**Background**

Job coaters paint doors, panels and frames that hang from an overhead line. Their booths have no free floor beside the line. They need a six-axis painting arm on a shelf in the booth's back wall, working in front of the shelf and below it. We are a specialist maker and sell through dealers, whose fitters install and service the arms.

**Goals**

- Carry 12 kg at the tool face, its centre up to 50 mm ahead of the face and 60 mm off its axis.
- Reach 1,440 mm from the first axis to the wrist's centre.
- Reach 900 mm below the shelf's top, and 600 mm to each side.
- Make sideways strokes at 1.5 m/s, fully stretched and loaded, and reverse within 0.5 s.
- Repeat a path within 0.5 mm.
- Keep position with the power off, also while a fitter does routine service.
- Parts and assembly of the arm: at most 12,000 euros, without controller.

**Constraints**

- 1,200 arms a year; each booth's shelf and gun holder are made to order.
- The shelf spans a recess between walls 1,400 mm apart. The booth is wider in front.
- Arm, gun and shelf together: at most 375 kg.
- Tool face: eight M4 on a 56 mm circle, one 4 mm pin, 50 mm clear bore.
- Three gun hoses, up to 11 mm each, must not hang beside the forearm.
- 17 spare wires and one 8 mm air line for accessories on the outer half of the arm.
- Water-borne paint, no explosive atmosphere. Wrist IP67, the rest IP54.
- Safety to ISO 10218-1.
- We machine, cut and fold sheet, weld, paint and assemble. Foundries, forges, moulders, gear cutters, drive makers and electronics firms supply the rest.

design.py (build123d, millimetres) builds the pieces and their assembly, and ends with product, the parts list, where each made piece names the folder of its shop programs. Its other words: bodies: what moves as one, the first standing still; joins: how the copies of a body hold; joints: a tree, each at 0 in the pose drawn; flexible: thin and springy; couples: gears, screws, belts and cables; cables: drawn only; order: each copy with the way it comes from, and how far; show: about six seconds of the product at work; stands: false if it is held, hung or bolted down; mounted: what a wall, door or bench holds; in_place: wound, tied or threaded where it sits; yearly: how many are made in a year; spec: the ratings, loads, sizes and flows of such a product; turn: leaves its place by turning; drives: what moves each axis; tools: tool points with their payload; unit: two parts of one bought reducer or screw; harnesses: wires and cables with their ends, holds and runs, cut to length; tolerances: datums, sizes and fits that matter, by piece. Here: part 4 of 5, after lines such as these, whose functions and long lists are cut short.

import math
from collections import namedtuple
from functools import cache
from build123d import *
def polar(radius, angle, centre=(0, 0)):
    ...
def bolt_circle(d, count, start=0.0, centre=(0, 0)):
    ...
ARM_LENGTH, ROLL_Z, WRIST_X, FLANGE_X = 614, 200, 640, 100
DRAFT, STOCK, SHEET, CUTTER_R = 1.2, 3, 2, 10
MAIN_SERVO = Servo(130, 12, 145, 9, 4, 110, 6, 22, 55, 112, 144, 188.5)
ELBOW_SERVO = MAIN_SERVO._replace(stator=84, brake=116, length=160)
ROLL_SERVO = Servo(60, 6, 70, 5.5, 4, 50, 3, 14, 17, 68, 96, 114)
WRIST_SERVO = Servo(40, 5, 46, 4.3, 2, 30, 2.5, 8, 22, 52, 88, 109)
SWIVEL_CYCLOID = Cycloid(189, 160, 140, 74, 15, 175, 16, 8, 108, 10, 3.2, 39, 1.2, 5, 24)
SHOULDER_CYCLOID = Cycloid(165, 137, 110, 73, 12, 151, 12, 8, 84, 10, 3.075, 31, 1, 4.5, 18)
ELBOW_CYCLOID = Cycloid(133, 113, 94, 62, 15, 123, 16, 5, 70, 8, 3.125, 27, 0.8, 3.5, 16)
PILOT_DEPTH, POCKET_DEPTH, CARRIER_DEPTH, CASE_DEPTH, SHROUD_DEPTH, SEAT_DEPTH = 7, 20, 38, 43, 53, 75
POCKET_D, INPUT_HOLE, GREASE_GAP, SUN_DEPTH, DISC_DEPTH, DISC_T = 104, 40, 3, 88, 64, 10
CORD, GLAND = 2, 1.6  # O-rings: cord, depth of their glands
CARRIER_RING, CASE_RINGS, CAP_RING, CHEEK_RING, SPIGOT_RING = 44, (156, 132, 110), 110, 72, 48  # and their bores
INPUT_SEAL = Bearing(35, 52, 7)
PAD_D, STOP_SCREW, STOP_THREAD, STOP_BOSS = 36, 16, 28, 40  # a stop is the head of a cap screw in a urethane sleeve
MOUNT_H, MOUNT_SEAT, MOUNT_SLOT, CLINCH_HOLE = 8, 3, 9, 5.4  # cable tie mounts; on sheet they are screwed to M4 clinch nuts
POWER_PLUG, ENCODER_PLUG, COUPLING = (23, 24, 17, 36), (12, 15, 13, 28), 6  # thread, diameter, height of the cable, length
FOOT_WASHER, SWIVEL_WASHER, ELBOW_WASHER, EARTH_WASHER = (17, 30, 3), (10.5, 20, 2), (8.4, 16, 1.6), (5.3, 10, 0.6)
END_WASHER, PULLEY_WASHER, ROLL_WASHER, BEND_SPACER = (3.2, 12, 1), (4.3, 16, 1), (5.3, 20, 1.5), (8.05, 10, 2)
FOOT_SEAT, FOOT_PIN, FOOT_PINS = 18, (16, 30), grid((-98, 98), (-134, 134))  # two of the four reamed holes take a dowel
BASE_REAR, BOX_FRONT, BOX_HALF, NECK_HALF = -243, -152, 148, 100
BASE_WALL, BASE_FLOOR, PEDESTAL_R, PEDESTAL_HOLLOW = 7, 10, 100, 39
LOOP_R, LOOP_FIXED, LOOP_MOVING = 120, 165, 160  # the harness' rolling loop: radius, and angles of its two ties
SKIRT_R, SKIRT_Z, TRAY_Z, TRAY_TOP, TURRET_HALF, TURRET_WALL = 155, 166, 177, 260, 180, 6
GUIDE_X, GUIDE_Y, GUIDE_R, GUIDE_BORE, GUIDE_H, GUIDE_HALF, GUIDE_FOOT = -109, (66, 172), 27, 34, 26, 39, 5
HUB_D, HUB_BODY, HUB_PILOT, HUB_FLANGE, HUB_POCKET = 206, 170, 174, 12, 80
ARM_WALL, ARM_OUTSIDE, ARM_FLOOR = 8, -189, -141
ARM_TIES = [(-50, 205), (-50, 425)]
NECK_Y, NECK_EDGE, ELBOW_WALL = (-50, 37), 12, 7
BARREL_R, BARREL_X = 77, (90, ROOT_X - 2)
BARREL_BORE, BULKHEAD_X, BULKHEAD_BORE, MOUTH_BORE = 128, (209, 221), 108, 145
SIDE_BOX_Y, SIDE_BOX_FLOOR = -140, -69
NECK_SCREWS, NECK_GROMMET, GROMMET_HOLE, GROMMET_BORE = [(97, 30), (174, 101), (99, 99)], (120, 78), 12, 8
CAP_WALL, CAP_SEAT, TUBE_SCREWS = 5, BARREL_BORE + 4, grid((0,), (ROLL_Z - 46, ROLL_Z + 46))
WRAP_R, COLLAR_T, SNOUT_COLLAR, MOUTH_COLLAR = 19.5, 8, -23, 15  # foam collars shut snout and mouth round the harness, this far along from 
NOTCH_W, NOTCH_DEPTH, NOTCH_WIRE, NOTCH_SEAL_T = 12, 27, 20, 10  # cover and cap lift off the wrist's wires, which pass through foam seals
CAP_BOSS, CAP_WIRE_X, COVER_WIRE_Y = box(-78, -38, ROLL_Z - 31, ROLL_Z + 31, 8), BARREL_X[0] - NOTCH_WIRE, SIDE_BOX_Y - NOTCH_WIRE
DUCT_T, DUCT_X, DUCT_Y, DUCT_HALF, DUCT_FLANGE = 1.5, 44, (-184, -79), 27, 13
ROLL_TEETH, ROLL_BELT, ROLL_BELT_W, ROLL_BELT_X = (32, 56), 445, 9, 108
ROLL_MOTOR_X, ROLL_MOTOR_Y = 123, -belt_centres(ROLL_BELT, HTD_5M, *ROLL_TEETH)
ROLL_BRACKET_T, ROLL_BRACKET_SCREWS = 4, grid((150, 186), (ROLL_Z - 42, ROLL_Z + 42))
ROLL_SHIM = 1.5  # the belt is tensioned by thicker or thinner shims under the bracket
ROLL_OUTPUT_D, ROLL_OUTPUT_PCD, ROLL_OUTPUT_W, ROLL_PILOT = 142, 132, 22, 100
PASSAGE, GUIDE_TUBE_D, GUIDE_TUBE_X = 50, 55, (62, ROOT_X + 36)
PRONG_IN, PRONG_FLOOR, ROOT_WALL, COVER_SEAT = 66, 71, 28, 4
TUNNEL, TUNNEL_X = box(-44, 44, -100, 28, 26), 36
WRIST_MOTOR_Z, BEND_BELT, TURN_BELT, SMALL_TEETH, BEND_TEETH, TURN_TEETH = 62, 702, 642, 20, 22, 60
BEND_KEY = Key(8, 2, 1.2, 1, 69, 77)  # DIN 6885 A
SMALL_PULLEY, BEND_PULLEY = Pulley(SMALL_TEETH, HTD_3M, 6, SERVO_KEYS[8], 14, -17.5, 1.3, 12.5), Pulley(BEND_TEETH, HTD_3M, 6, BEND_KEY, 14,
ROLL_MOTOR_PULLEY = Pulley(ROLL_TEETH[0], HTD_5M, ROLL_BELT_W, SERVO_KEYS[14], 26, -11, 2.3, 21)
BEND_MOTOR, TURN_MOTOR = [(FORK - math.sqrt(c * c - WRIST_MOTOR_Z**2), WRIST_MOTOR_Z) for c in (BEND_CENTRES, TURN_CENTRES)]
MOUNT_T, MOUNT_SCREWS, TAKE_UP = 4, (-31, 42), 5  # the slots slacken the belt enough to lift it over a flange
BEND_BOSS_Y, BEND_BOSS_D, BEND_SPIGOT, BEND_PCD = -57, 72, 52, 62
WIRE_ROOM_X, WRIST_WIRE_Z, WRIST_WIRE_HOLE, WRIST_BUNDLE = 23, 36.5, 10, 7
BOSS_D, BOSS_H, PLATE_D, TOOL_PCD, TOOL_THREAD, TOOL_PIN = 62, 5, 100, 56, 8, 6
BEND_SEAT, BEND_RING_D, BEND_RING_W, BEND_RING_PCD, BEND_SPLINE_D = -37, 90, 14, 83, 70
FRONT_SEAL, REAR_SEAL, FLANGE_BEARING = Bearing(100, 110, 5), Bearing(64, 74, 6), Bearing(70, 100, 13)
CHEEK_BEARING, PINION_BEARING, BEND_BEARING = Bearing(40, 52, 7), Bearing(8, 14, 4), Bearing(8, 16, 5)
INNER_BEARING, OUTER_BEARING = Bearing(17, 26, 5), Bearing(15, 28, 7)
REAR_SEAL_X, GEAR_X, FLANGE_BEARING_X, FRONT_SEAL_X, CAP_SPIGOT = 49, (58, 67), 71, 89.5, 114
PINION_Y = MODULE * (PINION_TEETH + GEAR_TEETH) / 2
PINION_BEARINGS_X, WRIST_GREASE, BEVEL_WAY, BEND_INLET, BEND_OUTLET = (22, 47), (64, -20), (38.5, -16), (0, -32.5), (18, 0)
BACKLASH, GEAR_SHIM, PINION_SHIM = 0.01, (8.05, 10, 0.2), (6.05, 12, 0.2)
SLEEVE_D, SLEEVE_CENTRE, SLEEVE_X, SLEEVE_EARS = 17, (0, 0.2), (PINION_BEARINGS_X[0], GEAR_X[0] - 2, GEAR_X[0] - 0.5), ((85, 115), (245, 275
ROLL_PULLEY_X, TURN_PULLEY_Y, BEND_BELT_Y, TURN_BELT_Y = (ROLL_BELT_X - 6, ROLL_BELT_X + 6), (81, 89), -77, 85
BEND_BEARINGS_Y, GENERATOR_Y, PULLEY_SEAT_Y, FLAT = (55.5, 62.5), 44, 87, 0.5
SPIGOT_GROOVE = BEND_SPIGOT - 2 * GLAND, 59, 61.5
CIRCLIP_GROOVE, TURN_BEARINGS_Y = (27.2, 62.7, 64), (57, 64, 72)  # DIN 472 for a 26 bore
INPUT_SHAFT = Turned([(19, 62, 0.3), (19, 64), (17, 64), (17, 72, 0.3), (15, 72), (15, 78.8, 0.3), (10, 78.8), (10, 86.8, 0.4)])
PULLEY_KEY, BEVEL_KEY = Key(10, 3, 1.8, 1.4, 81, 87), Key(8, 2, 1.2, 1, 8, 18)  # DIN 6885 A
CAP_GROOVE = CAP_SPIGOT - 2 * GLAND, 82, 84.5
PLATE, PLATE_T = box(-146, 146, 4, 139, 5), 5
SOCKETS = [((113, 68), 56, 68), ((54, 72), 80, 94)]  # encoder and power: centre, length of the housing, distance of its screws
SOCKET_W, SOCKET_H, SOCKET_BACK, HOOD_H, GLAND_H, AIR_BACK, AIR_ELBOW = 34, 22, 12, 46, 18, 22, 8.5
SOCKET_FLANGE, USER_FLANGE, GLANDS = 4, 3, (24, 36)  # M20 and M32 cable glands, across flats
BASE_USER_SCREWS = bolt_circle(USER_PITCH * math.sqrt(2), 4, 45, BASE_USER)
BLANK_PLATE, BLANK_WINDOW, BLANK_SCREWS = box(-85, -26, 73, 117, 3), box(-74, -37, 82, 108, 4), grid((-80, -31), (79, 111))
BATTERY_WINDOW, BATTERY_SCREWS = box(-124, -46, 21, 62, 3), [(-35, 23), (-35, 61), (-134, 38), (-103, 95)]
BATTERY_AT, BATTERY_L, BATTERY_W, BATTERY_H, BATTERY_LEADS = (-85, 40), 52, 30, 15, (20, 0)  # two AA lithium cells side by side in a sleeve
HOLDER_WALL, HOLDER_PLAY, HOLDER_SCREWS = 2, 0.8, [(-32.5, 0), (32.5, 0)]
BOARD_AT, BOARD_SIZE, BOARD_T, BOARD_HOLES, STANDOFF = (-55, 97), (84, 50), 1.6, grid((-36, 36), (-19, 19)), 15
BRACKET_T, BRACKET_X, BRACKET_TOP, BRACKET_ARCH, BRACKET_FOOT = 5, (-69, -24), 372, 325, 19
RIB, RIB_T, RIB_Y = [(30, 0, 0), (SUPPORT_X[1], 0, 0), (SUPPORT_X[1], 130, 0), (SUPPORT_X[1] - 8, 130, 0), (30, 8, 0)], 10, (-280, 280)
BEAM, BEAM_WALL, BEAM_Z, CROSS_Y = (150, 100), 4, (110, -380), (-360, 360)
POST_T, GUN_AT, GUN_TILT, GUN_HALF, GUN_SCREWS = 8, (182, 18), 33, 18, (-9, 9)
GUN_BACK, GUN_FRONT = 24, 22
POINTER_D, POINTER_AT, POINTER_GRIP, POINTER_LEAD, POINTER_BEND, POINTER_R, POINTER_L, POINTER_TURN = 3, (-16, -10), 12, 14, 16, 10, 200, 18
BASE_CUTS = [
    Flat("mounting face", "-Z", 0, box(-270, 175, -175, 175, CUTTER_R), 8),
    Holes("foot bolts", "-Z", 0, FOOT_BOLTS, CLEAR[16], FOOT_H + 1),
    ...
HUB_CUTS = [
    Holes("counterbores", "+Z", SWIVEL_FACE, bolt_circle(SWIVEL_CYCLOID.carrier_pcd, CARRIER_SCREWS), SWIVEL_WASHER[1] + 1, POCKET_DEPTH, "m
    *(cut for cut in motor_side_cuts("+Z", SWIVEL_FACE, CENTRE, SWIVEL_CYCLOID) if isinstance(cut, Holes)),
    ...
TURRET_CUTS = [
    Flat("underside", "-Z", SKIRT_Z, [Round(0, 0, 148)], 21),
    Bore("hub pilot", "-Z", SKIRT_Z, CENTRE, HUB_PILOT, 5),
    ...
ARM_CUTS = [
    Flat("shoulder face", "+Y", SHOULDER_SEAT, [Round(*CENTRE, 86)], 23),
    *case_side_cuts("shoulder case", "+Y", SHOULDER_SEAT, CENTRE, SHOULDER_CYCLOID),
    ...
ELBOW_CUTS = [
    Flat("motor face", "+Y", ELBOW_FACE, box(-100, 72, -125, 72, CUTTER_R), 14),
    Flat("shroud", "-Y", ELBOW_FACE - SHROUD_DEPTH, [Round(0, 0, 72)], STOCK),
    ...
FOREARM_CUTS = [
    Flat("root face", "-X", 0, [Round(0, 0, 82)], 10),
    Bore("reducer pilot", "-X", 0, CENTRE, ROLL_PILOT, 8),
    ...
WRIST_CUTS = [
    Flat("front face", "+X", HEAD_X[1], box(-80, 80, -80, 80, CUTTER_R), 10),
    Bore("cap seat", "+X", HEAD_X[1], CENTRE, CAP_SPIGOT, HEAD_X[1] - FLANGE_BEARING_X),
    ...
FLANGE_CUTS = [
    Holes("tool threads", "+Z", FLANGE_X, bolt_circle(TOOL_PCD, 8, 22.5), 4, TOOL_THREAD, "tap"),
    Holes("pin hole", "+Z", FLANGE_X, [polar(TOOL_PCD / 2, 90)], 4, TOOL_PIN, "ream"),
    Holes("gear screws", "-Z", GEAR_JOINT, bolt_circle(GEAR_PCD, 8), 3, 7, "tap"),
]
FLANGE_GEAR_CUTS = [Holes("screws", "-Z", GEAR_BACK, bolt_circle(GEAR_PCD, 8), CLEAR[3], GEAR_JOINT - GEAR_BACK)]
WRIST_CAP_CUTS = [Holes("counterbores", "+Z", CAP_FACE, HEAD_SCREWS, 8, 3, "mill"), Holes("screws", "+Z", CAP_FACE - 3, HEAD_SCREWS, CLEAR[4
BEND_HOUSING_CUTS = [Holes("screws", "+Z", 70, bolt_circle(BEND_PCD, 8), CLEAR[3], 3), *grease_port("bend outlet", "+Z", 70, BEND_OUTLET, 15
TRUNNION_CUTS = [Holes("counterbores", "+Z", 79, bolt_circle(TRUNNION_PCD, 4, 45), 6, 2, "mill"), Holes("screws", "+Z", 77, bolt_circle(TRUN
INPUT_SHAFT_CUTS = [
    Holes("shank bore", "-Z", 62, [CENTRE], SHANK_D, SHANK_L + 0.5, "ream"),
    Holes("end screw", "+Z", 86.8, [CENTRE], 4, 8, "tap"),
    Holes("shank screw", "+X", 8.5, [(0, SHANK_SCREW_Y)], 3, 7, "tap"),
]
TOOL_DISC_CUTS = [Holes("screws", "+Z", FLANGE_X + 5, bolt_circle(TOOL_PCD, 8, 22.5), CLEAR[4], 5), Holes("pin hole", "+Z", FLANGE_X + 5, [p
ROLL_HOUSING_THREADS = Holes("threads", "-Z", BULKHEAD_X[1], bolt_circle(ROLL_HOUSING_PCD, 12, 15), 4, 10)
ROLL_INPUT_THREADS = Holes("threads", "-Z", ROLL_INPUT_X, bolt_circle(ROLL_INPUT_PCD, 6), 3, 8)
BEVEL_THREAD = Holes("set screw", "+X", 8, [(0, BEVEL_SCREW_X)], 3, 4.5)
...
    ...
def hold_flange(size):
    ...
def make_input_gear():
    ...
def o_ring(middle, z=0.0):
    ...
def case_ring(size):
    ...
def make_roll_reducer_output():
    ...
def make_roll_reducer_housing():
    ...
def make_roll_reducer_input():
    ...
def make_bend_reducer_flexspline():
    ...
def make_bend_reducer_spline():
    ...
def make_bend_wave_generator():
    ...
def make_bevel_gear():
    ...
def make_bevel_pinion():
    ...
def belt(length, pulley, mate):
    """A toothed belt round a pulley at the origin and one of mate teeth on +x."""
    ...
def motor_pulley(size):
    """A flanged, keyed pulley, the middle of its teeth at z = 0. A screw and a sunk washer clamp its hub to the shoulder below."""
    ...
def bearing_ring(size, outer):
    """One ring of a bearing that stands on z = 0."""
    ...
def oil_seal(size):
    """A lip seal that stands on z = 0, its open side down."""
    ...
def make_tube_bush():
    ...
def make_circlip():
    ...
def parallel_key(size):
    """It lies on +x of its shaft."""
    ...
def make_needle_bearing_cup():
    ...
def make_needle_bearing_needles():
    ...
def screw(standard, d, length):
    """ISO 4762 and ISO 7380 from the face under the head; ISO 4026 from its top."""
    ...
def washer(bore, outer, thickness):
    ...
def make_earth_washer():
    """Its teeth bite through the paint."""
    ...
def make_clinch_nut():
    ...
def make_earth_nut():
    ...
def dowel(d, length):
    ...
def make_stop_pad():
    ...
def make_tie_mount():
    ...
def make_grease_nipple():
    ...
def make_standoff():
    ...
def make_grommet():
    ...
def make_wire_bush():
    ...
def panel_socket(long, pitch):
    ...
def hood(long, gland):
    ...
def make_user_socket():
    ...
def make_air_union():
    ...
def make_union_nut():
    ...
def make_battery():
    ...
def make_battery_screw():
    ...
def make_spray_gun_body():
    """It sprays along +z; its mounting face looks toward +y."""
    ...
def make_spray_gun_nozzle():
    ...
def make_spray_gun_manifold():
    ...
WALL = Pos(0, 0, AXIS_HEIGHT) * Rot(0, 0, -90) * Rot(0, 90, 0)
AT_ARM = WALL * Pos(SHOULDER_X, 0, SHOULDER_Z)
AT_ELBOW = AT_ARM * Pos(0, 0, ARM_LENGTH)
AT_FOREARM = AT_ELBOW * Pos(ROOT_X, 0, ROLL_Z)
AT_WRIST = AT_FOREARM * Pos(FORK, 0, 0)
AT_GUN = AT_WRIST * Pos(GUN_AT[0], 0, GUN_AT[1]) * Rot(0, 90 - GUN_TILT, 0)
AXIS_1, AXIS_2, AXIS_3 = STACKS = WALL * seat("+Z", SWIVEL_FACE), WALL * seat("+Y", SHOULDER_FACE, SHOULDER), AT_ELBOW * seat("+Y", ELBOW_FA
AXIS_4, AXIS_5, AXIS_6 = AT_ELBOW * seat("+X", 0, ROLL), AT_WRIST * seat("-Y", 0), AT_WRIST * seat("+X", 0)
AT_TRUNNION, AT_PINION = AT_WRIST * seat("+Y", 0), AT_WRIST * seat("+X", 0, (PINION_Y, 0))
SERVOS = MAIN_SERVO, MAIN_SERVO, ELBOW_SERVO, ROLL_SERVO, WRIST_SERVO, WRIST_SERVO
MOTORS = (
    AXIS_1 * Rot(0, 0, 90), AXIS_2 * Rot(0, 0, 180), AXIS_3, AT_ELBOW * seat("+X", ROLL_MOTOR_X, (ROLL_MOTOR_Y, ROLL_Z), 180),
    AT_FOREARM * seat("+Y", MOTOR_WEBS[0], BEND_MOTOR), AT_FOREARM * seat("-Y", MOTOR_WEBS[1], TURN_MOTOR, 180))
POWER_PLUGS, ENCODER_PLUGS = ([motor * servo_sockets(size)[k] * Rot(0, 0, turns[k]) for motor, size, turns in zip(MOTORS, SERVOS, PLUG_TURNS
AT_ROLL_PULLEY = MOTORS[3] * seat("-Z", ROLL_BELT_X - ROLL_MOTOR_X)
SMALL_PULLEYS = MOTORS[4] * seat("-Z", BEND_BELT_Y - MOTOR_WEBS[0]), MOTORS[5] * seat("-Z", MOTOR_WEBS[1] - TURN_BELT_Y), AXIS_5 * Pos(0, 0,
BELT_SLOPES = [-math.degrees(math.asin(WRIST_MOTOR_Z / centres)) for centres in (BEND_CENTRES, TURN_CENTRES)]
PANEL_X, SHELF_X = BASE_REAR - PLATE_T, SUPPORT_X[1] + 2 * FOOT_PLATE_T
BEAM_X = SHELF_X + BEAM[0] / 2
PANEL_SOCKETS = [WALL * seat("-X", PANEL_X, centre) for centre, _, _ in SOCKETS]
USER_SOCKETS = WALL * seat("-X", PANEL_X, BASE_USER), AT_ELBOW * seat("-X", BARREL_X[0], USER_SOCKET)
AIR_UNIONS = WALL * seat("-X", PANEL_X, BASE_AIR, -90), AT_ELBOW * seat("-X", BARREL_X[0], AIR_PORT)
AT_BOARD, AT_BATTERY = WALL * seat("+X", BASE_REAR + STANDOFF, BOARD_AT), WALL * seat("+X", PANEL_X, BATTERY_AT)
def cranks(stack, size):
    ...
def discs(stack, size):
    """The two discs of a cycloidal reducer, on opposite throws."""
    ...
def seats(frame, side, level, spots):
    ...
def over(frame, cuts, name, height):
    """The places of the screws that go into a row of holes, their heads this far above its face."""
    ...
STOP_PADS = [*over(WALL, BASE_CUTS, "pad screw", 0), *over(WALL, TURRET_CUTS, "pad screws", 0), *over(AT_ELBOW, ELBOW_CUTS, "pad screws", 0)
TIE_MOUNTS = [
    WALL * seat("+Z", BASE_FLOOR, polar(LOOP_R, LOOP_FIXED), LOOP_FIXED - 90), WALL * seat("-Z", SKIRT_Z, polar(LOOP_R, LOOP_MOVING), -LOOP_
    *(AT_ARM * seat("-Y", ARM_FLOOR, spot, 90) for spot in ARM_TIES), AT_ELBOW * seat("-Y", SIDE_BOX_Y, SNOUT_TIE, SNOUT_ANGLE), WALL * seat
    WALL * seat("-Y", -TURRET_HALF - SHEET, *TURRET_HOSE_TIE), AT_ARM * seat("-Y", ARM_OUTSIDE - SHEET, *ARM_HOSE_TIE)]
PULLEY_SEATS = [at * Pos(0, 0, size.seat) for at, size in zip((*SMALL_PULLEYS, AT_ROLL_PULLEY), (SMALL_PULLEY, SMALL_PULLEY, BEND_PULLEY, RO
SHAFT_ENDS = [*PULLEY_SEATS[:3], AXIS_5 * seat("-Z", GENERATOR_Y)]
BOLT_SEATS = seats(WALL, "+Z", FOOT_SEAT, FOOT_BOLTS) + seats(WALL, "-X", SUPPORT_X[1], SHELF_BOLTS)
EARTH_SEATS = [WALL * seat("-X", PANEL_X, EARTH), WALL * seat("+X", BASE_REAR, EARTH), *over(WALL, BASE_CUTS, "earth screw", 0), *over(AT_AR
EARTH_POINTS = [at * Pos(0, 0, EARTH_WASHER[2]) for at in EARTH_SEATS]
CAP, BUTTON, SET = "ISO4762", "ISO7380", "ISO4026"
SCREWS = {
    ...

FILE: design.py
    "Elbow carrier screw": (CAP, 8, 30, over(AT_ELBOW, ELBOW_CUTS, "carrier screws", ELBOW_WASHER[2])),
    "Swivel motor screw": (CAP, 8, 25, over(WALL, HUB_CUTS, "motor screws", MAIN_SERVO.flange)),
    "Shoulder motor screw": (CAP, 8, 25, over(WALL, TURRET_CUTS, "motor screws", MAIN_SERVO.flange)),
    "Elbow motor screw": (CAP, 8, 25, over(AT_ELBOW, ELBOW_CUTS, "motor screws", ELBOW_SERVO.flange)),
    "Input gear screw": (CAP, 6, 45, [stack * seat("-Z", -SUN_DEPTH) for stack in STACKS]),
    "Hub screw": (CAP, 8, 25, over(WALL, TURRET_CUTS, "hub screws", HUB_FLANGE)),
    "Pad screw": (CAP, STOP_SCREW, 25, STOP_PADS),
    "Tie mount screw": (CAP, 4, 10, [at * Pos(0, 0, MOUNT_SEAT) for at in TIE_MOUNTS[:7]]),
    "Hose mount screw": (CAP, 4, 8, [at * Pos(0, 0, MOUNT_SEAT) for at in TIE_MOUNTS[7:]]),
    "Connector plate screw": (CAP, 5, 12, over(WALL, BASE_CUTS, "plate screws", PLATE_T)),
    "Panel cover screw": (BUTTON, 4, 6, seats(WALL, "-X", PANEL_X - SHEET, BLANK_SCREWS + BATTERY_SCREWS)),
    "Panel socket screw": (CAP, 3, 8, seats(WALL, "-X", PANEL_X - SOCKET_FLANGE, SOCKET_SCREWS) + seats(WALL, "-X", PANEL_X - USER_FLANGE, BASE_USER_SCREWS)),
    "Earth screw": (CAP, 5, 16, EARTH_POINTS[:1]),
    "Bonding screw": (CAP, 5, 8, EARTH_POINTS[2:]),
    "Standoff screw": (BUTTON, 3, 10, seats(WALL, "-X", PANEL_X, STANDOFFS)),
    "Board screw": (BUTTON, 3, 8, seats(AT_BOARD, "+Z", BOARD_T, BOARD_HOLES)),
    "Tray cover screw": (BUTTON, 5, 10, over(WALL, TURRET_CUTS, "tray screws", SHEET)),
    "Right turret screw": (BUTTON, 5, 10, over(WALL, TURRET_CUTS, "side screws", SHEET)),
    "Left turret screw": (BUTTON, 5, 10, over(WALL, TURRET_CUTS, "left screws", SHEET)),
    "Guide screw": (CAP, 5, 12, over(WALL, TURRET_CUTS, "guide screws", GUIDE_FOOT)),
    "Shipping bolt": (CAP, 10, 20, over(WALL, TURRET_CUTS, "lifting holes", BRACKET_T)),
    "Arm cover screw": (BUTTON, 5, 12, over(AT_ARM, ARM_CUTS, "cover screws", SHEET)),
    "Grease plug": (SET, 8, 8, over(AT_ARM, ARM_CUTS, "shoulder grease", -2) + over(AT_ARM, ARM_CUTS, "elbow grease", -4) + over(WALL, HUB_CUTS, "grease way plug", 0)),
    "Swivel grease plug": (SET, 10, 10, over(WALL, BASE_CUTS, "swivel grease", -4)),
    "Small grease plug": (SET, 6, 6, [at for frame, cuts in ((WALL, HUB_CUTS), (AT_ELBOW, ELBOW_CUTS), (AXIS_5, BEND_HOUSING_CUTS), (AT_WRIST, WRIST_CUTS[-4:])) for cut in cuts if cut.name.endswith("grease") for at in over(frame, cuts, cut.name, -0.5)]),
    "Neck plate screw": (BUTTON, 4, 8, over(AT_ELBOW, ELBOW_CUTS, "neck screws", SHEET)),
    "Elbow cover screw": (CAP, 4, 12, over(AT_ELBOW, ELBOW_CUTS, "cover screws", COVER_SEAT)),
    "Rear cap screw": (CAP, 4, 10, over(AT_ELBOW, ELBOW_CUTS, "cap screws", COVER_SEAT)),
    "Tube screw": (BUTTON, 4, 16, seats(AT_ELBOW, "-X", GUIDE_TUBE_X[0], TUBE_SCREWS)),
    "Duct screw": (BUTTON, 4, 8, over(AT_ELBOW, ELBOW_CUTS, "duct screws", DUCT_T)),
    "User socket screw": (CAP, 3, 8, over(AT_ELBOW, ELBOW_CUTS, "socket screws", USER_FLANGE)),
    "Roll bracket screw": (CAP, 5, 12, over(AT_ELBOW, ELBOW_CUTS, "bracket screws", ROLL_SHIM + ROLL_BRACKET_T)),
    "Roll motor screw": (CAP, 5, 10, seats(MOTORS[3], "+Z", ROLL_SERVO.flange, bolt_circle(ROLL_SERVO.pcd, 4, 45))),
    "Roll shaft screw": (BUTTON, 5, 10, [PULLEY_SEATS[3] * Pos(0, 0, ROLL_WASHER[2])]),
    "Roll pulley screw": (CAP, 3, 10, over(AXIS_4, [ROLL_INPUT_THREADS], "threads", 4)),
    "Roll housing screw": (CAP, 4, 20, over(AXIS_4, [ROLL_HOUSING_THREADS], "threads", BULKHEAD_X[1] - BULKHEAD_X[0])),
    "Roll output screw": (CAP, 4, 30, over(AT_FOREARM, FOREARM_CUTS, "reducer screws", ROLL_OUTPUT_W)),
    "Right forearm screw": (CAP, 4, 10, over(AT_FOREARM, FOREARM_CUTS, "right screws", COVER_SEAT)),
    "Left forearm screw": (CAP, 4, 10, over(AT_FOREARM, FOREARM_CUTS, "left screws", COVER_SEAT)),
    "Wrist motor screw": (CAP, 4, 10, [at for motor in MOTORS[4:] for at in seats(motor, "+Z", WRIST_SERVO.flange, bolt_circle(WRIST_SERVO.pcd, 2, 45))]),
    "Motor mount screw": (CAP, 4, 12, over(AT_FOREARM, FOREARM_CUTS, "bend mount", MOUNT_T) + over(AT_FOREARM, FOREARM_CUTS, "turn mount", MOUNT_T)),
    "Shaft end screw": (BUTTON, 3, 8, [at * Pos(0, 0, END_WASHER[2]) for at in SHAFT_ENDS]),
    "Flexspline screw": (CAP, 3, 20, over(AT_WRIST, WRIST_CUTS, "ring screws", BEND_RING_W)),
    "Spline screw": (CAP, 3, 20, over(AXIS_5, BEND_HOUSING_CUTS, "screws", 0)),
    "Trunnion screw": (CAP, 3, 10, over(AT_TRUNNION, TRUNNION_CUTS, "screws", 0)),
    "Turn pulley screw": (BUTTON, 4, 8, [AT_TRUNNION * Pos(0, 0, PULLEY_SEAT_Y + PULLEY_WASHER[2])]),
    "Shank set screw": (SET, 3, 5, over(AT_TRUNNION, INPUT_SHAFT_CUTS, "shank screw", -1)),
    "Bevel set screw": (SET, 3, 4, over(AT_PINION, [BEVEL_THREAD], "set screw", -FLAT)),
    "Sleeve screw": (CAP, 3, 8, over(AT_WRIST, WRIST_CUTS, "sleeve screws", SLEEVE_X[2] - SLEEVE_X[1])),
    "Flange gear screw": (CAP, 3, 30, over(AXIS_6, FLANGE_GEAR_CUTS, "screws", 0)),
    "Wrist cap screw": (CAP, 4, 10, over(AXIS_6, WRIST_CAP_CUTS, "screws", 0)),
    "Tool screw": (CAP, 4, 12, over(AXIS_6, TOOL_DISC_CUTS, "screws", 0)),
    "Gun screw": (CAP, 6, 16, over(AT_GUN, [GUN_THREADS], "threads", POST_T)),
    "Pointer screw": (SET, 3, 6, over(AT_GUN, [POINTER_THREAD], "clamp", -0.5)),
}


def fitted(name):
    standard, d, length, places = SCREWS[name]
    return [(at, screw(standard, d, length)) for at in places]


if __name__ == "__main__":
    assembly = Compound(children=[
        *[WALL * seat("+Y", 0, (BEAM_X, z)) * make_shelf_beam() for z in BEAM_Z],  # Shelf beam
        *[WALL * seat("+Z", sum(BEAM_Z) / 2, (BEAM_X, y)) * make_cross_member() for y in CROSS_Y],  # Cross member
        WALL * make_shelf_plate(),  # Shelf plate-1
        WALL * make_foot_plate(),  # Foot plate-1
        *[WALL * Pos(0, y, 0) * make_support_rib() for y in RIB_Y],  # Support rib
        WALL * make_support_hood(),  # Support hood-1
        WALL * make_support_face(),  # Support face-1
        WALL * make_support_back(),  # Support back-1
        WALL * make_base(),  # Base-1
        *[at * washer(*FOOT_WASHER) for at in BOLT_SEATS],  # Foot washer
        *[at * dowel(*FOOT_PIN) for at in seats(WALL, "+Z", -FOOT_PIN[1] / 2, FOOT_PINS[::3])],  # Foot dowel
        WALL * make_connector_plate(),  # Connector plate-1
        WALL * make_blank_plate(),  # Blank plate-1
        WALL * make_battery_cover(),  # Battery cover-1
        AT_BATTERY * make_battery(),  # Battery-1
        AT_BATTERY * make_battery_holder(),  # Battery holder-1
        *[at * make_battery_screw() for at in seats(AT_BATTERY, "-Z", -SHEET, HOLDER_SCREWS)],  # Battery screw
        *[at * make_earth_washer() for at in EARTH_SEATS],  # Earth washer
        EARTH_POINTS[1] * make_earth_nut(),  # Earth nut-1
        *[at * make_standoff() for at in seats(WALL, "+X", BASE_REAR, STANDOFFS)],  # Standoff
        AT_BOARD * make_encoder_board(),  # Encoder board-1
        PANEL_SOCKETS[0] * panel_socket(*SOCKETS[0][1:]),  # Encoder socket-1
        PANEL_SOCKETS[0] * hood(SOCKETS[0][1], GLANDS[0]),  # Encoder hood-1
        PANEL_SOCKETS[1] * panel_socket(*SOCKETS[1][1:]),  # Power socket-1
        PANEL_SOCKETS[1] * hood(SOCKETS[1][1], GLANDS[1]),  # Power hood-1
        *[at * make_user_socket() for at in USER_SOCKETS],  # User socket
        *[at * make_air_union() for at in AIR_UNIONS],  # Air union
        *[at * seat("-Z", -wall) * make_union_nut() for at, wall in zip(AIR_UNIONS, (PLATE_T, ELBOW_WALL))],  # Union nut
        *[at * make_stop_pad() for at in STOP_PADS],  # Stop pad
        *[at * make_tie_mount() for at in TIE_MOUNTS],  # Tie mount
        *[at * seat("-Z", -SHEET) * make_clinch_nut() for at in TIE_MOUNTS[7:]],  # Clinch nut
        WALL * make_swivel_hub(),  # Swivel hub-1
        *[at * washer(*SWIVEL_WASHER) for at in over(WALL, HUB_CUTS, "carrier screws", 0)],  # Swivel carrier washer
        WALL * make_turret(),  # Turret-1
        TIE_MOUNTS[2] * make_mouth_collar(),  # Mouth collar-1
        WALL * make_tray_cover(),  # Tray cover-1
        WALL * make_right_turret_cover(),  # Right turret cover-1
        WALL * make_left_turret_cover(),  # Left turret cover-1
        WALL * make_cable_guide(),  # Cable guide-1
        WALL * make_shipping_bracket(),  # Shipping bracket-1
        AXIS_1 * cycloid_case(SWIVEL_CYCLOID),  # Swivel reducer case-1
        AXIS_1 * cycloid_carrier(SWIVEL_CYCLOID),  # Swivel reducer carrier-1
        *[at * cycloid_disc(SWIVEL_CYCLOID) for at in discs(AXIS_1, SWIVEL_CYCLOID)],  # Swivel cycloid disc
        *[at * cycloid_crank(SWIVEL_CYCLOID) for at in cranks(AXIS_1, SWIVEL_CYCLOID)],  # Swivel crankshaft
        AXIS_1 * hold_flange(SWIVEL_CYCLOID),  # Swivel hold flange-1
        MOTORS[0] * make_input_gear(),  # Swivel input gear-1
        AXIS_1 * case_ring(SWIVEL_CYCLOID),  # Swivel O-ring-1
        AXIS_2 * cycloid_case(SHOULDER_CYCLOID),  # Shoulder reducer case-1
        AXIS_2 * cycloid_carrier(SHOULDER_CYCLOID),  # Shoulder reducer carrier-1
        *[at * cycloid_disc(SHOULDER_CYCLOID) for at in discs(AXIS_2, SHOULDER_CYCLOID)],  # Shoulder cycloid disc
        *[at * cycloid_crank(SHOULDER_CYCLOID) for at in cranks(AXIS_2, SHOULDER_CYCLOID)],  # Shoulder crankshaft
        AXIS_2 * hold_flange(SHOULDER_CYCLOID),  # Shoulder hold flange-1
        MOTORS[1] * make_input_gear(),  # Shoulder input gear-1
        AXIS_2 * case_ring(SHOULDER_CYCLOID),  # Shoulder O-ring-1
        *[at * Pos(0, 0, GLAND / 2 - CARRIER_DEPTH) * o_ring(CARRIER_RING + CORD) for at in STACKS],  # Carrier O-ring
        *[at * Pos(0, 0, -POCKET_DEPTH - INPUT_SEAL.width - 1) * oil_seal(INPUT_SEAL) for at in STACKS],  # Input seal
        *[at * servo_stator(MAIN_SERVO) for at in MOTORS[:2]],  # Main stator
        *[at * servo_rotor(MAIN_SERVO) for at in MOTORS[:2]],  # Main rotor
        *[at * servo_brake(MAIN_SERVO) for at in MOTORS[:2]],  # Main brake
        *[at * servo_encoder(MAIN_SERVO) for at in MOTORS[:2]],  # Main encoder
        *[at * angled_plug(*POWER_PLUG) for at in POWER_PLUGS],  # Power plug
        *[at * angled_plug(*ENCODER_PLUG) for at in ENCODER_PLUGS],  # Encoder plug
        AT_ARM * make_lower_arm(),  # Lower arm-1
        AT_ARM * make_arm_cover(),  # Arm cover-1
        AXIS_3 * cycloid_case(ELBOW_CYCLOID),  # Elbow reducer case-1
        AXIS_3 * cycloid_carrier(ELBOW_CYCLOID),  # Elbow reducer carrier-1
        *[at * cycloid_disc(ELBOW_CYCLOID) for at in discs(AXIS_3, ELBOW_CYCLOID)],  # Elbow cycloid disc
        *[at * cycloid_crank(ELBOW_CYCLOID) for at in cranks(AXIS_3, ELBOW_CYCLOID)],  # Elbow crankshaft
        AXIS_3 * hold_flange(ELBOW_CYCLOID),  # Elbow hold flange-1
        AXIS_3 * make_input_gear(),  # Elbow input gear-1
        AXIS_3 * case_ring(ELBOW_CYCLOID),  # Elbow O-ring-1
        AXIS_3 * servo_stator(ELBOW_SERVO),  # Elbow stator-1
        AXIS_3 * servo_rotor(ELBOW_SERVO),  # Elbow rotor-1
        AXIS_3 * servo_brake(ELBOW_SERVO),  # Elbow brake-1
        AXIS_3 * servo_encoder(ELBOW_SERVO),  # Elbow encoder-1
        AT_ELBOW * make_elbow_housing(),  # Elbow housing-1
        *[at * washer(*ELBOW_WASHER) for at in over(AT_ELBOW, ELBOW_CUTS, "carrier screws", 0)],  # Elbow carrier washer
        TIE_MOUNTS[5] * make_snout_collar(),  # Snout collar-1
        AT_ELBOW * make_elbow_cover(),  # Elbow cover-1
        AT_ELBOW * make_rear_cap(),  # Rear cap-1
        AT_ELBOW * make_wire_duct(),  # Wire duct-1
        AT_ELBOW * make_neck_plate(),  # Neck plate-1
        AT_ELBOW * seat("+Y", NECK_Y[1], NECK_GROMMET) * make_grommet(),  # Grommet-1
        AT_ELBOW * seat("+X", BARREL_X[0] + NOTCH_SEAL_T / 2, (SIDE_BOX_Y, ROLL_Z), 180) * make_notch_seal(),  # Notch seal-1
        AT_ELBOW * seat("-Y", DUCT_Y[1] + NOTCH_SEAL_T / 2, (BARREL_X[0], ROLL_Z), 180) * make_notch_seal(),  # Notch seal-2
        *[AT_ELBOW * Pos(0, 0, z) * make_roll_shim() for _, z in ROLL_BRACKET_SCREWS[:2]],  # Roll shim
        MOTORS[3] * make_roll_bracket(),  # Roll bracket-1
        MOTORS[3] * servo_stator(ROLL_SERVO),  # Roll stator-1
        MOTORS[3] * servo_rotor(ROLL_SERVO),  # Roll rotor-1
        MOTORS[3] * servo_brake(ROLL_SERVO),  # Roll brake-1
        MOTORS[3] * servo_encoder(ROLL_SERVO),  # Roll encoder-1
        AT_ROLL_PULLEY * motor_pulley(ROLL_MOTOR_PULLEY),  # Roll motor pulley-1
        PULLEY_SEATS[3] * washer(*ROLL_WASHER),  # Roll washer-1
        AXIS_4 * Pos(ROLL_MOTOR_Y, 0, ROLL_BELT_X) * belt(ROLL_BELT, ROLL_MOTOR_PULLEY, ROLL_TEETH[1]),  # Roll belt-1
        AXIS_4 * make_roll_pulley(),  # Roll pulley-1
        AXIS_4 * make_roll_reducer_input(),  # Roll wave generator-1
        AXIS_4 * make_roll_reducer_housing(),  # Roll circular spline-1
        AXIS_4 * make_roll_reducer_output(),  # Roll flexspline-1
        AXIS_4 * make_guide_tube(),  # Guide tube-1
        AT_ELBOW * make_tube_flange(),  # Tube flange-1
        AT_ELBOW * make_liner_guide(),  # Liner guide-1
        AT_FOREARM * seat("+X", 0) * make_liner(),  # Liner-1
        AT_FOREARM * seat("+X", 0) * make_liner_ring(),  # Liner ring-1
        AT_FOREARM * seat("-X", TUNNEL_X) * make_tube_bush(),  # Tube bush-1
        AT_FOREARM * make_forearm(),  # Forearm-1
        *[at * make_wire_bush() for at in over(AT_FOREARM, FOREARM_CUTS, "wire hole", 0)],  # Wire bush
        AT_FOREARM * make_right_forearm_cover(),  # Right forearm cover-1
        AT_FOREARM * make_left_forearm_cover(),  # Left forearm cover-1
        *[at * make_motor_mount() for at in MOTORS[4:]],  # Motor mount
        *[at * servo_stator(WRIST_SERVO) for at in MOTORS[4:]],  # Wrist stator
        *[at * servo_rotor(WRIST_SERVO) for at in MOTORS[4:]],  # Wrist rotor
        *[at * servo_brake(WRIST_SERVO) for at in MOTORS[4:]],  # Wrist brake
        *[at * servo_encoder(WRIST_SERVO) for at in MOTORS[4:]],  # Wrist encoder
        *[at * motor_pulley(SMALL_PULLEY) for at in SMALL_PULLEYS[:2]],  # Small pulley

        SMALL_PULLEYS[2] * motor_pulley(BEND_PULLEY),  # Bend pulley-1
        AT_FOREARM * seat("-Y", BEND_BELT_Y, BEND_MOTOR, BELT_SLOPES[0]) * belt(BEND_BELT, SMALL_PULLEY, BEND_TEETH),  # Bend belt-1
        AT_FOREARM * seat("-Y", TURN_BELT_Y, TURN_MOTOR, BELT_SLOPES[1]) * belt(TURN_BELT, SMALL_PULLEY, TURN_TEETH),  # Turn belt-1
        AXIS_5 * make_bend_housing(),  # Bend housing-1
        AXIS_5 * o_ring(BEND_SPIGOT - GLAND, sum(SPIGOT_GROOVE[1:]) / 2),  # Spigot O-ring-1
        AXIS_5 * o_ring(CHEEK_RING + CORD, -BEND_SEAT - GLAND / 2),  # Cheek O-ring-1
        AXIS_5 * make_bend_shaft(),  # Bend shaft-1
        AXIS_5 * parallel_key(BEND_KEY),  # Bend key-1
        *[AXIS_5 * Pos(0, 0, y) * bearing_ring(BEND_BEARING, True) for y in BEND_BEARINGS_Y],  # Bend bearing outer
        *[AXIS_5 * Pos(0, 0, y) * bearing_ring(BEND_BEARING, False) for y in BEND_BEARINGS_Y],  # Bend bearing inner
        AXIS_5 * make_bend_wave_generator(),  # Bend wave generator-1
        AXIS_5 * Pos(0, 0, BEND_BEARINGS_Y[0] + BEND_BEARING.width) * washer(*BEND_SPACER),  # Bend spacer-1
        *[at * washer(*END_WASHER) for at in SHAFT_ENDS],  # Shaft end washer
        AXIS_5 * make_bend_reducer_spline(),  # Bend circular spline-1
        AXIS_5 * make_bend_reducer_flexspline(),  # Bend flexspline-1
        AT_TRUNNION * make_trunnion(),  # Trunnion-1
        AT_TRUNNION * Pos(0, 0, TURN_BEARINGS_Y[0]) * bearing_ring(CHEEK_BEARING, True),  # Cheek bearing outer-1
        AT_TRUNNION * Pos(0, 0, TURN_BEARINGS_Y[0]) * bearing_ring(CHEEK_BEARING, False),  # Cheek bearing inner-1
        AT_TRUNNION * Pos(0, 0, TURN_BEARINGS_Y[1]) * bearing_ring(INNER_BEARING, True),  # Bevel bearing outer-1
        AT_TRUNNION * Pos(0, 0, TURN_BEARINGS_Y[1]) * bearing_ring(INNER_BEARING, False),  # Bevel bearing inner-1
        AT_TRUNNION * Pos(0, 0, TURN_BEARINGS_Y[2]) * bearing_ring(OUTER_BEARING, True),  # Pulley bearing outer-1
        AT_TRUNNION * Pos(0, 0, TURN_BEARINGS_Y[2]) * bearing_ring(OUTER_BEARING, False),  # Pulley bearing inner-1
        AT_TRUNNION * make_circlip(),  # Circlip-1
        AT_TRUNNION * make_input_shaft(),  # Input shaft-1
        AT_TRUNNION * parallel_key(PULLEY_KEY),  # Pulley key-1
        AT_TRUNNION * make_turn_pulley(),  # Turn pulley-1
        AT_TRUNNION * Pos(0, 0, PULLEY_SEAT_Y) * washer(*PULLEY_WASHER),  # Pulley washer-1
        AT_TRUNNION * Pos(0, 0, PINION_Y) * make_bevel_pinion(),  # Bevel pinion-1
        AT_TRUNNION * seat("-Z", INPUT_SHAFT.outside[0][1]) * washer(*PINION_SHIM),  # Pinion shim-1
        AT_WRIST * make_wrist_body(),  # Wrist body-1
        *[at * make_grease_nipple() for at in over(AT_WRIST, WRIST_CUTS, "turn inlet grease", 0)],  # Grease nipple
        AT_PINION * make_bevel_gear(),  # Bevel gear-1
        AT_PINION * make_pinion_shaft(),  # Pinion shaft-1
        AT_PINION * make_pinion_sleeve(),  # Pinion sleeve-1
        AT_PINION * seat("-Z", PINION_BEARINGS_X[0]) * washer(*GEAR_SHIM),  # Gear shim-1
        AT_PINION * Rot(0, 0, 180) * parallel_key(BEVEL_KEY),  # Bevel key-1
        AT_PINION * Pos(0, 0, PINION_BEARINGS_X[0]) * bearing_ring(PINION_BEARING, True),  # Pinion bearing outer-1
        AT_PINION * Pos(0, 0, PINION_BEARINGS_X[0]) * bearing_ring(PINION_BEARING, False),  # Pinion bearing inner-1
        AT_PINION * Pos(0, 0, PINION_BEARINGS_X[1]) * make_needle_bearing_cup(),  # Needle bearing outer-1
        AT_PINION * Pos(0, 0, PINION_BEARINGS_X[1]) * make_needle_bearing_needles(),  # Needle bearing inner-1
        AXIS_6 * make_flange_gear(),  # Flange gear-1
        AXIS_6 * make_flange(),  # Flange-1
        AXIS_6 * make_wrist_cap(),  # Wrist cap-1
        AXIS_6 * o_ring(CAP_SPIGOT - GLAND, sum(CAP_GROOVE[1:]) / 2),  # Cap O-ring-1
        AXIS_6 * Pos(0, 0, FLANGE_BEARING_X) * bearing_ring(FLANGE_BEARING, True),  # Flange bearing outer-1
        AXIS_6 * Pos(0, 0, FLANGE_BEARING_X) * bearing_ring(FLANGE_BEARING, False),  # Flange bearing inner-1
        AXIS_6 * Pos(0, 0, FRONT_SEAL_X) * oil_seal(FRONT_SEAL),  # Front seal-1
        AXIS_6 * seat("-Z", REAR_SEAL_X + REAR_SEAL.width) * oil_seal(REAR_SEAL),  # Rear seal-1
        *[at * dowel(4, 10) for at in over(AXIS_6, FLANGE_CUTS, "pin hole", -TOOL_PIN)],  # Dowel pin
        AXIS_6 * make_tool_disc(),  # Tool disc-1
        AT_WRIST * make_gun_post(),  # Gun post-1
        AT_GUN * make_spray_gun_body(),  # Gun body-1
        AT_GUN * make_spray_gun_nozzle(),  # Gun air cap-1
        AT_GUN * make_spray_gun_manifold(),  # Gun manifold-1
        AT_GUN * Pos(*POINTER_AT, GUN_FRONT) * Rot(0, 0, POINTER_TURN) * make_pointer(),  # Pointer-1
        *[at * part for at, part in fitted("Foot bolt")],  # Foot bolt
        *[at * part for at, part in fitted("Shelf bolt")],  # Shelf bolt
        *[at * part for at, part in fitted("Swivel case screw")],  # Swivel case screw
        *[at * part for at, part in fitted("Shoulder case screw")],  # Shoulder case screw
        *[at * part for at, part in fitted("Elbow case screw")],  # Elbow case screw
        *[at * part for at, part in fitted("Swivel carrier screw")],  # Swivel carrier screw
        *[at * part for at, part in fitted("Shoulder carrier screw")],  # Shoulder carrier screw
        *[at * part for at, part in fitted("Elbow carrier screw")],  # Elbow carrier screw
        *[at * part for at, part in fitted("Swivel motor screw")],  # Swivel motor screw
        *[at * part for at, part in fitted("Shoulder motor screw")],  # Shoulder motor screw
        *[at * part for at, part in fitted("Elbow motor screw")],  # Elbow motor screw
        *[at * part for at, part in fitted("Input gear screw")],  # Input gear screw
        *[at * part for at, part in fitted("Hub screw")],  # Hub screw
        *[at * part for at, part in fitted("Pad screw")],  # Pad screw
        *[at * part for at, part in fitted("Tie mount screw")],  # Tie mount screw
        *[at * part for at, part in fitted("Hose mount screw")],  # Hose mount screw
        *[at * part for at, part in fitted("Swivel grease plug")],  # Swivel grease plug
        *[at * part for at, part in fitted("Small grease plug")],  # Small grease plug
        *[at * part for at, part in fitted("Connector plate screw")],  # Connector plate screw
        *[at * part for at, part in fitted("Panel cover screw")],  # Panel cover screw
        *[at * part for at, part in fitted("Panel socket screw")],  # Panel socket screw
        *[at * part for at, part in fitted("Earth screw")],  # Earth screw
        *[at * part for at, part in fitted("Bonding screw")],  # Bonding screw
        *[at * part for at, part in fitted("Standoff screw")],  # Standoff screw
        *[at * part for at, part in fitted("Board screw")],  # Board screw
        *[at * part for at, part in fitted("Tray cover screw")],  # Tray cover screw
        *[at * part for at, part in fitted("Right turret screw")],  # Right turret screw
        *[at * part for at, part in fitted("Left turret screw")],  # Left turret screw
        *[at * part for at, part in fitted("Guide screw")],  # Guide screw
        *[at * part for at, part in fitted("Shipping bolt")],  # Shipping bolt
        *[at * part for at, part in fitted("Arm cover screw")],  # Arm cover screw
        *[at * part for at, part in fitted("Grease plug")],  # Grease plug
        *[at * part for at, part in fitted("Neck plate screw")],  # Neck plate screw
        *[at * part for at, part in fitted("Elbow cover screw")],  # Elbow cover screw
        *[at * part for at, part in fitted("Rear cap screw")],  # Rear cap screw
        *[at * part for at, part in fitted("Tube screw")],  # Tube screw
        *[at * part for at, part in fitted("Duct screw")],  # Duct screw
        *[at * part for at, part in fitted("User socket screw")],  # User socket screw
        *[at * part for at, part in fitted("Roll bracket screw")],  # Roll bracket screw
        *[at * part for at, part in fitted("Roll motor screw")],  # Roll motor screw
        *[at * part for at, part in fitted("Roll shaft screw")],  # Roll shaft screw
        *[at * part for at, part in fitted("Roll pulley screw")],  # Roll pulley screw
        *[at * part for at, part in fitted("Roll housing screw")],  # Roll housing screw
        *[at * part for at, part in fitted("Roll output screw")],  # Roll output screw
        *[at * part for at, part in fitted("Right forearm screw")],  # Right forearm screw
        *[at * part for at, part in fitted("Left forearm screw")],  # Left forearm screw
        *[at * part for at, part in fitted("Wrist motor screw")],  # Wrist motor screw
        *[at * part for at, part in fitted("Motor mount screw")],  # Motor mount screw
        *[at * part for at, part in fitted("Shaft end screw")],  # Shaft end screw
        *[at * part for at, part in fitted("Flexspline screw")],  # Flexspline screw
        *[at * part for at, part in fitted("Spline screw")],  # Spline screw
        *[at * part for at, part in fitted("Trunnion screw")],  # Trunnion screw
        *[at * part for at, part in fitted("Turn pulley screw")],  # Turn pulley screw
        *[at * part for at, part in fitted("Shank set screw")],  # Shank set screw
        *[at * part for at, part in fitted("Bevel set screw")],  # Bevel set screw
        *[at * part for at, part in fitted("Sleeve screw")],  # Sleeve screw
        *[at * part for at, part in fitted("Flange gear screw")],  # Flange gear screw
        *[at * part for at, part in fitted("Wrist cap screw")],  # Wrist cap screw
        *[at * part for at, part in fitted("Tool screw")],  # Tool screw
        *[at * part for at, part in fitted("Gun screw")],  # Gun screw
        *[at * part for at, part in fitted("Pointer screw")],  # Pointer screw
    ])


def point(frame, x=0.0, y=0.0, z=0.0):
    """A point of a frame, in the product's."""
    return [round(v, 3) for v in (frame * Pos(x, y, z)).position]


def toward(side, frame=WALL, by=1):
    """A direction of a frame, in the product's."""
    return [round(v, 5) for v in (frame * Pos(way(side) * by)).position - frame.position]


# ---- Wiring
LINK_NETS = ["5V_IN", "5V_IN", *(f"PS{k}{pole}" for k in range(1, 7) for pole in "+-"), "0V", "0V", "FG", "FG"]  # FG takes the screens to the controller's frame
MOTOR_WIRES = [("AWG14", 12.2), ("AWG16", 8.1), ("AWG20", 3.9), ("AWG22", 2.5), ("AWG24", 0.9), ("AWG24", 0.9)]  # size, amps at the joint's rated torque
USER_WIRES, BUNDLE_R, WRAP = 17, 11.5, "grey sleeve 38"
INLINE_X, INLINE_Y, INLINE_PLUGS = 150, (-158, -172), {"motors": "Nano-Fit 2x6", "encoders": "Micro-Fit 2x7"}  # the forearm's wires part under the elbow cover


def encoder_nets(axis):
    return ["FG", "+5V", "0V", "BAT", "0V", f"PS{axis}-", f"PS{axis}+"]


def end(on, by, frame, **more):
    """An end at a frame's origin: it comes out along z, and its pins run along y."""
    return {"on": on, "by": by, "at": point(frame), "out": toward("+Z", frame), "row": toward("+Y", frame), **more}


def contacts(on, frame, count, columns, pitch):
    """Pins that are crimped on the bench, click into a panel socket from behind, and come out with a release tool."""
    rows = math.ceil(count / columns)
    return end(on, "ferrule", frame, pins={str(k + 1): point(frame, pitch * (k % columns - (columns - 1) / 2), pitch * (k // columns - (rows - 1) / 2)) for k in range(count)})


def ring(on, frame, out):
    return {"on": on, "by": "ring M5", "at": point(frame), "out": toward(out), "row": toward("+Z", frame)}


def inline(name, frame):
    return {"by": INLINE_PLUGS[name], "body": "elbow housing", "at": point(frame), "out": toward("+Z", frame), "row": toward("+Y", frame)}


def motor_ends(k):
    size, number = (("Main", 1), ("Main", 2), ("Elbow", 1), ("Roll", 1), ("Wrist", 1), ("Wrist", 2))[k - 1]
    stator, encoder, label = f"{size} stator-{number}", f"{size} encoder-{number}", f"marked with axis {k}"
    if k > 3:
        power, signal = (MOTORS[k - 1] * at for at in servo_sockets(SERVOS[k - 1]))
        more = {"keyed": label, "fitted_in_place": True}
        return {f"m{k}": end(stator, "Nano-Fit 2x3", power, **more), f"e{k}": end(stator if k > 4 else encoder, "JST GH 7", signal, **more)}
    power, signal = (at[k - 1] * seat("+X", long, (0, high)) for at, (_, _, high, long) in ((POWER_PLUGS, POWER_PLUG), (ENCODER_PLUGS, ENCODER_PLUG)))
    return {f"m{k}": end(stator, "M23 6", power, drawn=f"Power plug-{k}", keyed=label, fitted_in_place=k == 3), f"e{k}": end(encoder, "M12 8", signal, drawn=f"Encoder plug-{k}", keyed=label, fitted_in_place=k == 3)}


def motor_wires(k, start, stop):
    """Motor k's wires between two ends, each given with the number of pins that come before them."""
    size, amps = MOTOR_WIRES[k - 1]
    cores = [(f"U{k}", size, "red", amps), (f"V{k}", size, "white", amps), (f"W{k}", size, "blue", amps), ("PE", size, "green-yellow", 0), (f"BRAKE{k}+", "AWG24", "black", 0.4), (f"BRAKE{k}-", "AWG24", "black", 0.4)]
    return [[net, *(f"{name}.{before + pin}" for name, before in (start, stop)), f"{gauge} PTFE 600 V {colour}", load] for pin, (net, gauge, colour, load) in enumerate(cores, 1)]


def encoder_cable(k, start, stop):
    area, d = (0.14, 4.5) if k < 4 else (0.08, 3)
    cores = zip(encoder_nets(k), ("grey", "red", "black", "orange", "brown", "white", "blue"), (0, 0.1, 0.1, 0.01, 0.01, 0.01, 0.01))
    return {"kind": f"7x{area} screened robot cable, three twisted pairs and a drain wire", "d": d, "from": start[0], "to": stop[0], "cores": [[net, str(start[1] + pin), str(stop[1] + pin), colour, amps] for pin, (net, colour, amps) in enumerate(cores, 1)]}


def tie(number, radius):
    mount = TIE_MOUNTS[number - 1]
    return {"tie": f"Tie mount-{number}", "at": point(mount, MOUNT_SLOT, 0, MOUNT_H + radius), "along": toward("+X", mount)}


def breakout(frame, at, along):
    return {"at": point(frame, *at), "along": [round(v, 3) for v in Vector(point(frame, *Vector(along).normalized())) - frame.position]}


def led(frame, *points):
    return [point(frame, *p) for p in points]


def rolling_loop(turn_at):
    """Round the pedestal on the base's floor, up in a half turn, and back under the turret."""
    low, high = BASE_FLOOR + MOUNT_H + BUNDLE_R, SKIRT_Z - MOUNT_H - BUNDLE_R
    bight = [(turn_at - math.degrees(u / LOOP_R), (low + high) / 2 + v) for u, v in (polar((high - low) / 2, a) for a in range(-90, 91, 45))]
    path = [*((a, low) for a in range(LOOP_FIXED - 30, turn_at + 10, -30)), *bight, *((a, high) for a in range(turn_at + 30, LOOP_MOVING - 10, 30))]
    return [point(WALL, *polar(LOOP_R, a), z) for a, z in path]


BEHIND, AIR_INLET = seat("-Z", -SOCKET_BACK), seat("-X", -AIR_ELBOW, (0, -AIR_BACK))
INLINE_PAIRS = {name: AT_ELBOW * seat("+X", INLINE_X, (y, ROLL_Z)) for name, y in zip(("motors", "encoders"), INLINE_Y)}
MOTOR_PINS, ENCODER_PINS = {5: 0, 6: 6}, {5: 0, 6: 7}
ARM_HARNESS = {
    "name": "Arm",
    "after": "Rear cap screw-1",
    "ends": {
        "power": contacts("Power socket-1", PANEL_SOCKETS[1] * BEHIND, 40, 4, 5),
        "earth": ring("Earth nut-1", EARTH_POINTS[1], "-Z"),
        "base earth": ring("Bonding screw-1", EARTH_POINTS[2], "+Y"),
        "arm earth": ring("Bonding screw-2", EARTH_POINTS[3], "+Z"),
        **{f"j{k}": {"board": "Encoder board-1", "ref": f"J{k + 1}", "keyed": f"marked with axis {k}"} for k in range(1, 7)},
        **{f"user{k}": contacts(f"User socket-{k}", at * BEHIND, USER_WIRES, 4, 4) for k, at in enumerate(USER_SOCKETS, 1)},
        **{f"air{k}": end(f"Air union-{k}", "fitting", at * AIR_INLET) for k, at in enumerate(AIR_UNIONS, 1)},
        **{name: plug for k in range(1, 5) for name, plug in motor_ends(k).items()},
        **{name: {**inline(name, at), "mates": f"Wrist.{name}"} for name, at in INLINE_PAIRS.items()},
    },
    "holds": {
        "board": breakout(WALL, (-163, -52, 90), (2, 0.3, -1.2)),
        "panel": breakout(WALL, (-140, -6, 34), (1, 1, -0.3)),
        "floor": tie(1, BUNDLE_R),
        "skirt": tie(2, BUNDLE_R),
        "tray": tie(7, BUNDLE_R),
        "mouth": tie(3, WRAP_R),
        "arm low": tie(4, WRAP_R),
        "arm middle": breakout(AT_ARM, (ARM_TIES[0][0], ARM_FLOOR - MOUNT_H - WRAP_R, 365), (0, 0, 1)),
        "arm high": tie(5, WRAP_R),
        "snout": tie(6, WRAP_R),
        "box": breakout(AT_ELBOW, (152, -158, 146), (1, 0.2, 0.3)),
        "well": breakout(WALL, (-85, 96, 212), (1, 0, 0)),
        "neck": breakout(AT_ELBOW, (NECK_GROMMET[0], 56, NECK_GROMMET[1]), (0, 1, 0)),
    },
    "runs": [
        *([f"j{k}", 64, "board"] for k in range(1, 7)),
        {"via": ["board", 190, *led(WALL, (-150, -72, 62), (-182, -80, 34), (-178, -45, 48)), "panel"], "cover": "ties"},  # slack to draw the connector plate 120 off and lay it over
        {"via": ["power", 270, *led(WALL, (-192, 72, 70), (-178, 108, 48), (-185, 75, 24), (-180, 5, 26)), "panel"], "cover": "ties"},
        {"via": ["user1", 220, *led(WALL, (-198, 22, 50), (-200, 72, 44), (-188, 58, 34), (-186, -8, 38)), "panel"], "cover": "ties"},
        ["air1", 230, *led(WALL, (-212, -8, 62), (-195, -70, 48), (-165, -68, 26)), "panel"],
        ["earth", 260, *led(WALL, (-225, -120, 80), (-200, -125, 30), (-180, -90, 18)), "panel"],
        ["base earth", 130, *led(WALL, (-205, 12, 18), (-175, -15, 16)), "panel"],
        {"via": ["panel", 55, "floor"], "cover": "braid"},
        ["floor", 705, *rolling_loop(40), "skirt"],  # the wires lie loose and greased, so that each bends by itself
        {"via": ["skirt", 170, *led(WALL, (-122, -10, 160), (-116, -55, 196)), "tray"], "cover": "braid"},
        {"via": ["tray", 370, *led(WALL, (-100, -145, 215), (-138, -135, 225), (-150, -70, 225), (-140, 55, 214)), "well"], "cover": "braid"},
        {"via": ["well", 75, "m1"], "cover": "sleeve"},
        ["well", 200, *led(WALL, (-35, 86, 225), (-30, 86, 290), (-48, 72, 325)), "e1"],
        {"via": ["well", 320, *led(WALL, (-20, 108, 208), (24, 106, 235), (28, 104, 330), (55, 102, 375)), "m2"], "cover": "sleeve"},
        ["well", 350, *led(WALL, (-32, 106, 218), (-20, 112, 270), (10, 116, 345), (75, 170, 375)), "e2"],
        {"via": ["tray", 175, *led(WALL, (-62, -148, 210), (-10, -151, 220)), "mouth"], "cover": "braid"},
        {"via": ["mouth", 460, *led(WALL, (100, -148, 355), (150, -146, 445), (130, -150, 545)), "arm low"], "cover": WRAP},
        {"via": ["arm low", 151, "arm middle", 69, "arm high"], "cover": "braid"},
        ["arm earth", 82, "arm middle"],
        {"via": ["arm high", 400, *led(AT_ELBOW, (-30, -163, -85), (25, -163, 15)), "snout"], "cover": WRAP},
        {"via": ["snout", 41, "box"], "cover": "braid"},
        {"via": ["box", 275, *led(AT_ELBOW, (185, -130, 135), (180, -70, 122), (160, -30, 112), (125, 10, 82)), "neck"], "cover": "sleeve"},
        {"via": ["neck", 90, *led(AT_ELBOW, (112, 85, 74), (96, 86, 56)), "m3"], "cover": "sleeve"},
        ["neck", 145, *led(AT_ELBOW, (105, 110, 80), (72, 134, 60)), "e3"],
        ["box", 100, *led(AT_ELBOW, (188, -152, 170), (182, -147, 196)), "m4"],
        ["box", 100, *led(AT_ELBOW, (185, -155, 165), (198, -148, 195)), "e4"],
        ["box", 150, *led(AT_ELBOW, (185, -135, 145), (165, -106, 137)), "user2"],
        ["box", 265, *led(AT_ELBOW, (200, -166, 185), (180, -168, 238), (130, -158, 248), (113, -125, 250)), "air2"],
        *(["box", 110, *led(AT_ELBOW, (185, y + 2, 160), (190, y, 188)), name] for name, y in zip(INLINE_PAIRS, INLINE_Y)),
    ],
    "wires": [*(wire for k in range(1, 7) for wire in motor_wires(k, ("power", 6 * k - 6), ("motors", MOTOR_PINS[k]) if k > 4 else (f"m{k}", 0))),
              *(["PE", f"power.{pin}", f"{name}.1", "AWG14 PTFE green-yellow", 0] for pin, name in enumerate(("earth", "base earth", "arm earth"), 37)),
              *([f"USER{k}", f"user1.{k}", f"user2.{k}", *(("0.2 mm2 flex grey", 0.5) if k < 9 else ("1.25 mm2 flex grey", 3))] for k in range(1, USER_WIRES + 1))],
    "cables": [*(encoder_cable(k, (f"j{k}", 0), ("encoders", ENCODER_PINS[k]) if k > 4 else (f"e{k}", 0)) for k in range(1, 7)), {"kind": "PU hose 8x5", "d": 8, "from": "air1", "to": "air2"}],
}
WRIST_HARNESS = {
    "name": "Wrist",
    "after": "Wire bush-1",  # threaded into the bare forearm; liner, reducer and pulley are slipped over its tail
    "ends": {**{name: {**inline(name, at * Rot(0, 180, 0)), "mates": f"Arm.{name}", "after": "Rear cap screw-1"} for name, at in INLINE_PAIRS.items()}, **motor_ends(5), **motor_ends(6)},
    "holds": {
        "cover": {"by": "Notch seal-1", "at": point(AT_ELBOW, BARREL_X[0] + NOTCH_SEAL_T / 2, COVER_WIRE_Y, ROLL_Z), "along": toward("-X"), "after": "Notch seal-1"},
        "cap": {"by": "Notch seal-2", "at": point(AT_ELBOW, CAP_WIRE_X, DUCT_Y[1] + NOTCH_SEAL_T / 2, ROLL_Z), "along": toward("+Y"), "after": "Notch seal-2"},
        "tube": {"by": "tape", "on": "Guide tube-1", "at": point(AXIS_4, 0, 31.7, 99), "along": toward("+X"), "after": "Guide tube-1"},  # a long cable tie goes round tape and tube
        "bush": {"by": "Wire bush-1", "at": point(AT_FOREARM, WIRE_ROOM_X + 4, 0, WRIST_WIRE_Z), "along": toward("+X")},
        "fork": breakout(AT_FOREARM, (66, 0, 37.5), (1, 0, 0)),
    },
    "runs": [
        *([name, 52, "cover"] for name in INLINE_PAIRS),
        {"via": ["cover", 115, *led(AT_ELBOW, (68, -150, ROLL_Z), (64, -115, ROLL_Z)), "cap"], "cover": "sleeve"},
        {"via": ["cap", 101, *led(AT_ELBOW, (76, -50, 206), (81, -20, 228)), "tube"], "cover": "sleeve"},
        ["tube", 229, *led(AXIS_4, (*polar(32, 55), 145), (*polar(32, 90), 185), (*polar(32, 125), 225)), "bush"],
        ["bush", 39.5, "fork"],
        *(["fork", 105, *led(AT_FOREARM, (x, y, 46), (x, y + math.copysign(4, y), z - 8), (x, y / 4, z)), plug] for plug, x, y, z in (("m5", 84, 22, 70), ("e5", 88, 26, 62), ("m6", 96, -14, 70), ("e6", 92, -18, 62))),
    ],
    "wires": [wire for k, before in MOTOR_PINS.items() for wire in motor_wires(k, ("motors", before), (f"m{k}", 0))],
    "cables": [encoder_cable(k, ("encoders", before), (f"e{k}", 0)) for k, before in ENCODER_PINS.items()],
}
ENCODER_LINK = {
    "name": "Encoder link",
    "after": "Board screw-1",
    "ends": {"socket": contacts("Encoder socket-1", PANEL_SOCKETS[0] * BEHIND, 24, 3, 5), "board": {"board": "Encoder board-1", "ref": "J1"}},
    "runs": [["socket", 255, *led(WALL, (-200, 100, 90), (-196, 40, 120), (-196, -35, 110)), "board"]],
    "cables": [{"kind": "18x0.14 screened cable, twisted pairs and drain wires", "d": 7, "from": "socket", "to": "board",
                "cores": [[net, str(pin), str(pin), {"5": "red", "0": "black", "P": "blue", "F": "grey"}[net[0]], 0.3 if net[0] in "50" else 0.01] for pin, net in enumerate(LINK_NETS, 1)]}],
}
BATTERY_LEAD = {
    "name": "Battery lead",
    "after": "@battery",
    "ends": {"cell": end("Battery-1", "lead", AT_BATTERY * Pos(*BATTERY_LEADS, BATTERY_H)), "board": {"board": "Encoder board-1", "ref": "J8", "keyed": "J8 and J9 are alike on purpose"}},
    "runs": [{"via": ["cell", 100, *led(WALL, (-208, -78, 34), (-212, -100, 42)), "board"], "cover": "twisted"}],
    "wires": [["CELL1", "cell.1", "board.1", "AWG24 red", 0.01], ["0V", "cell.2", "board.2", "AWG24 black", 0.01]],
}
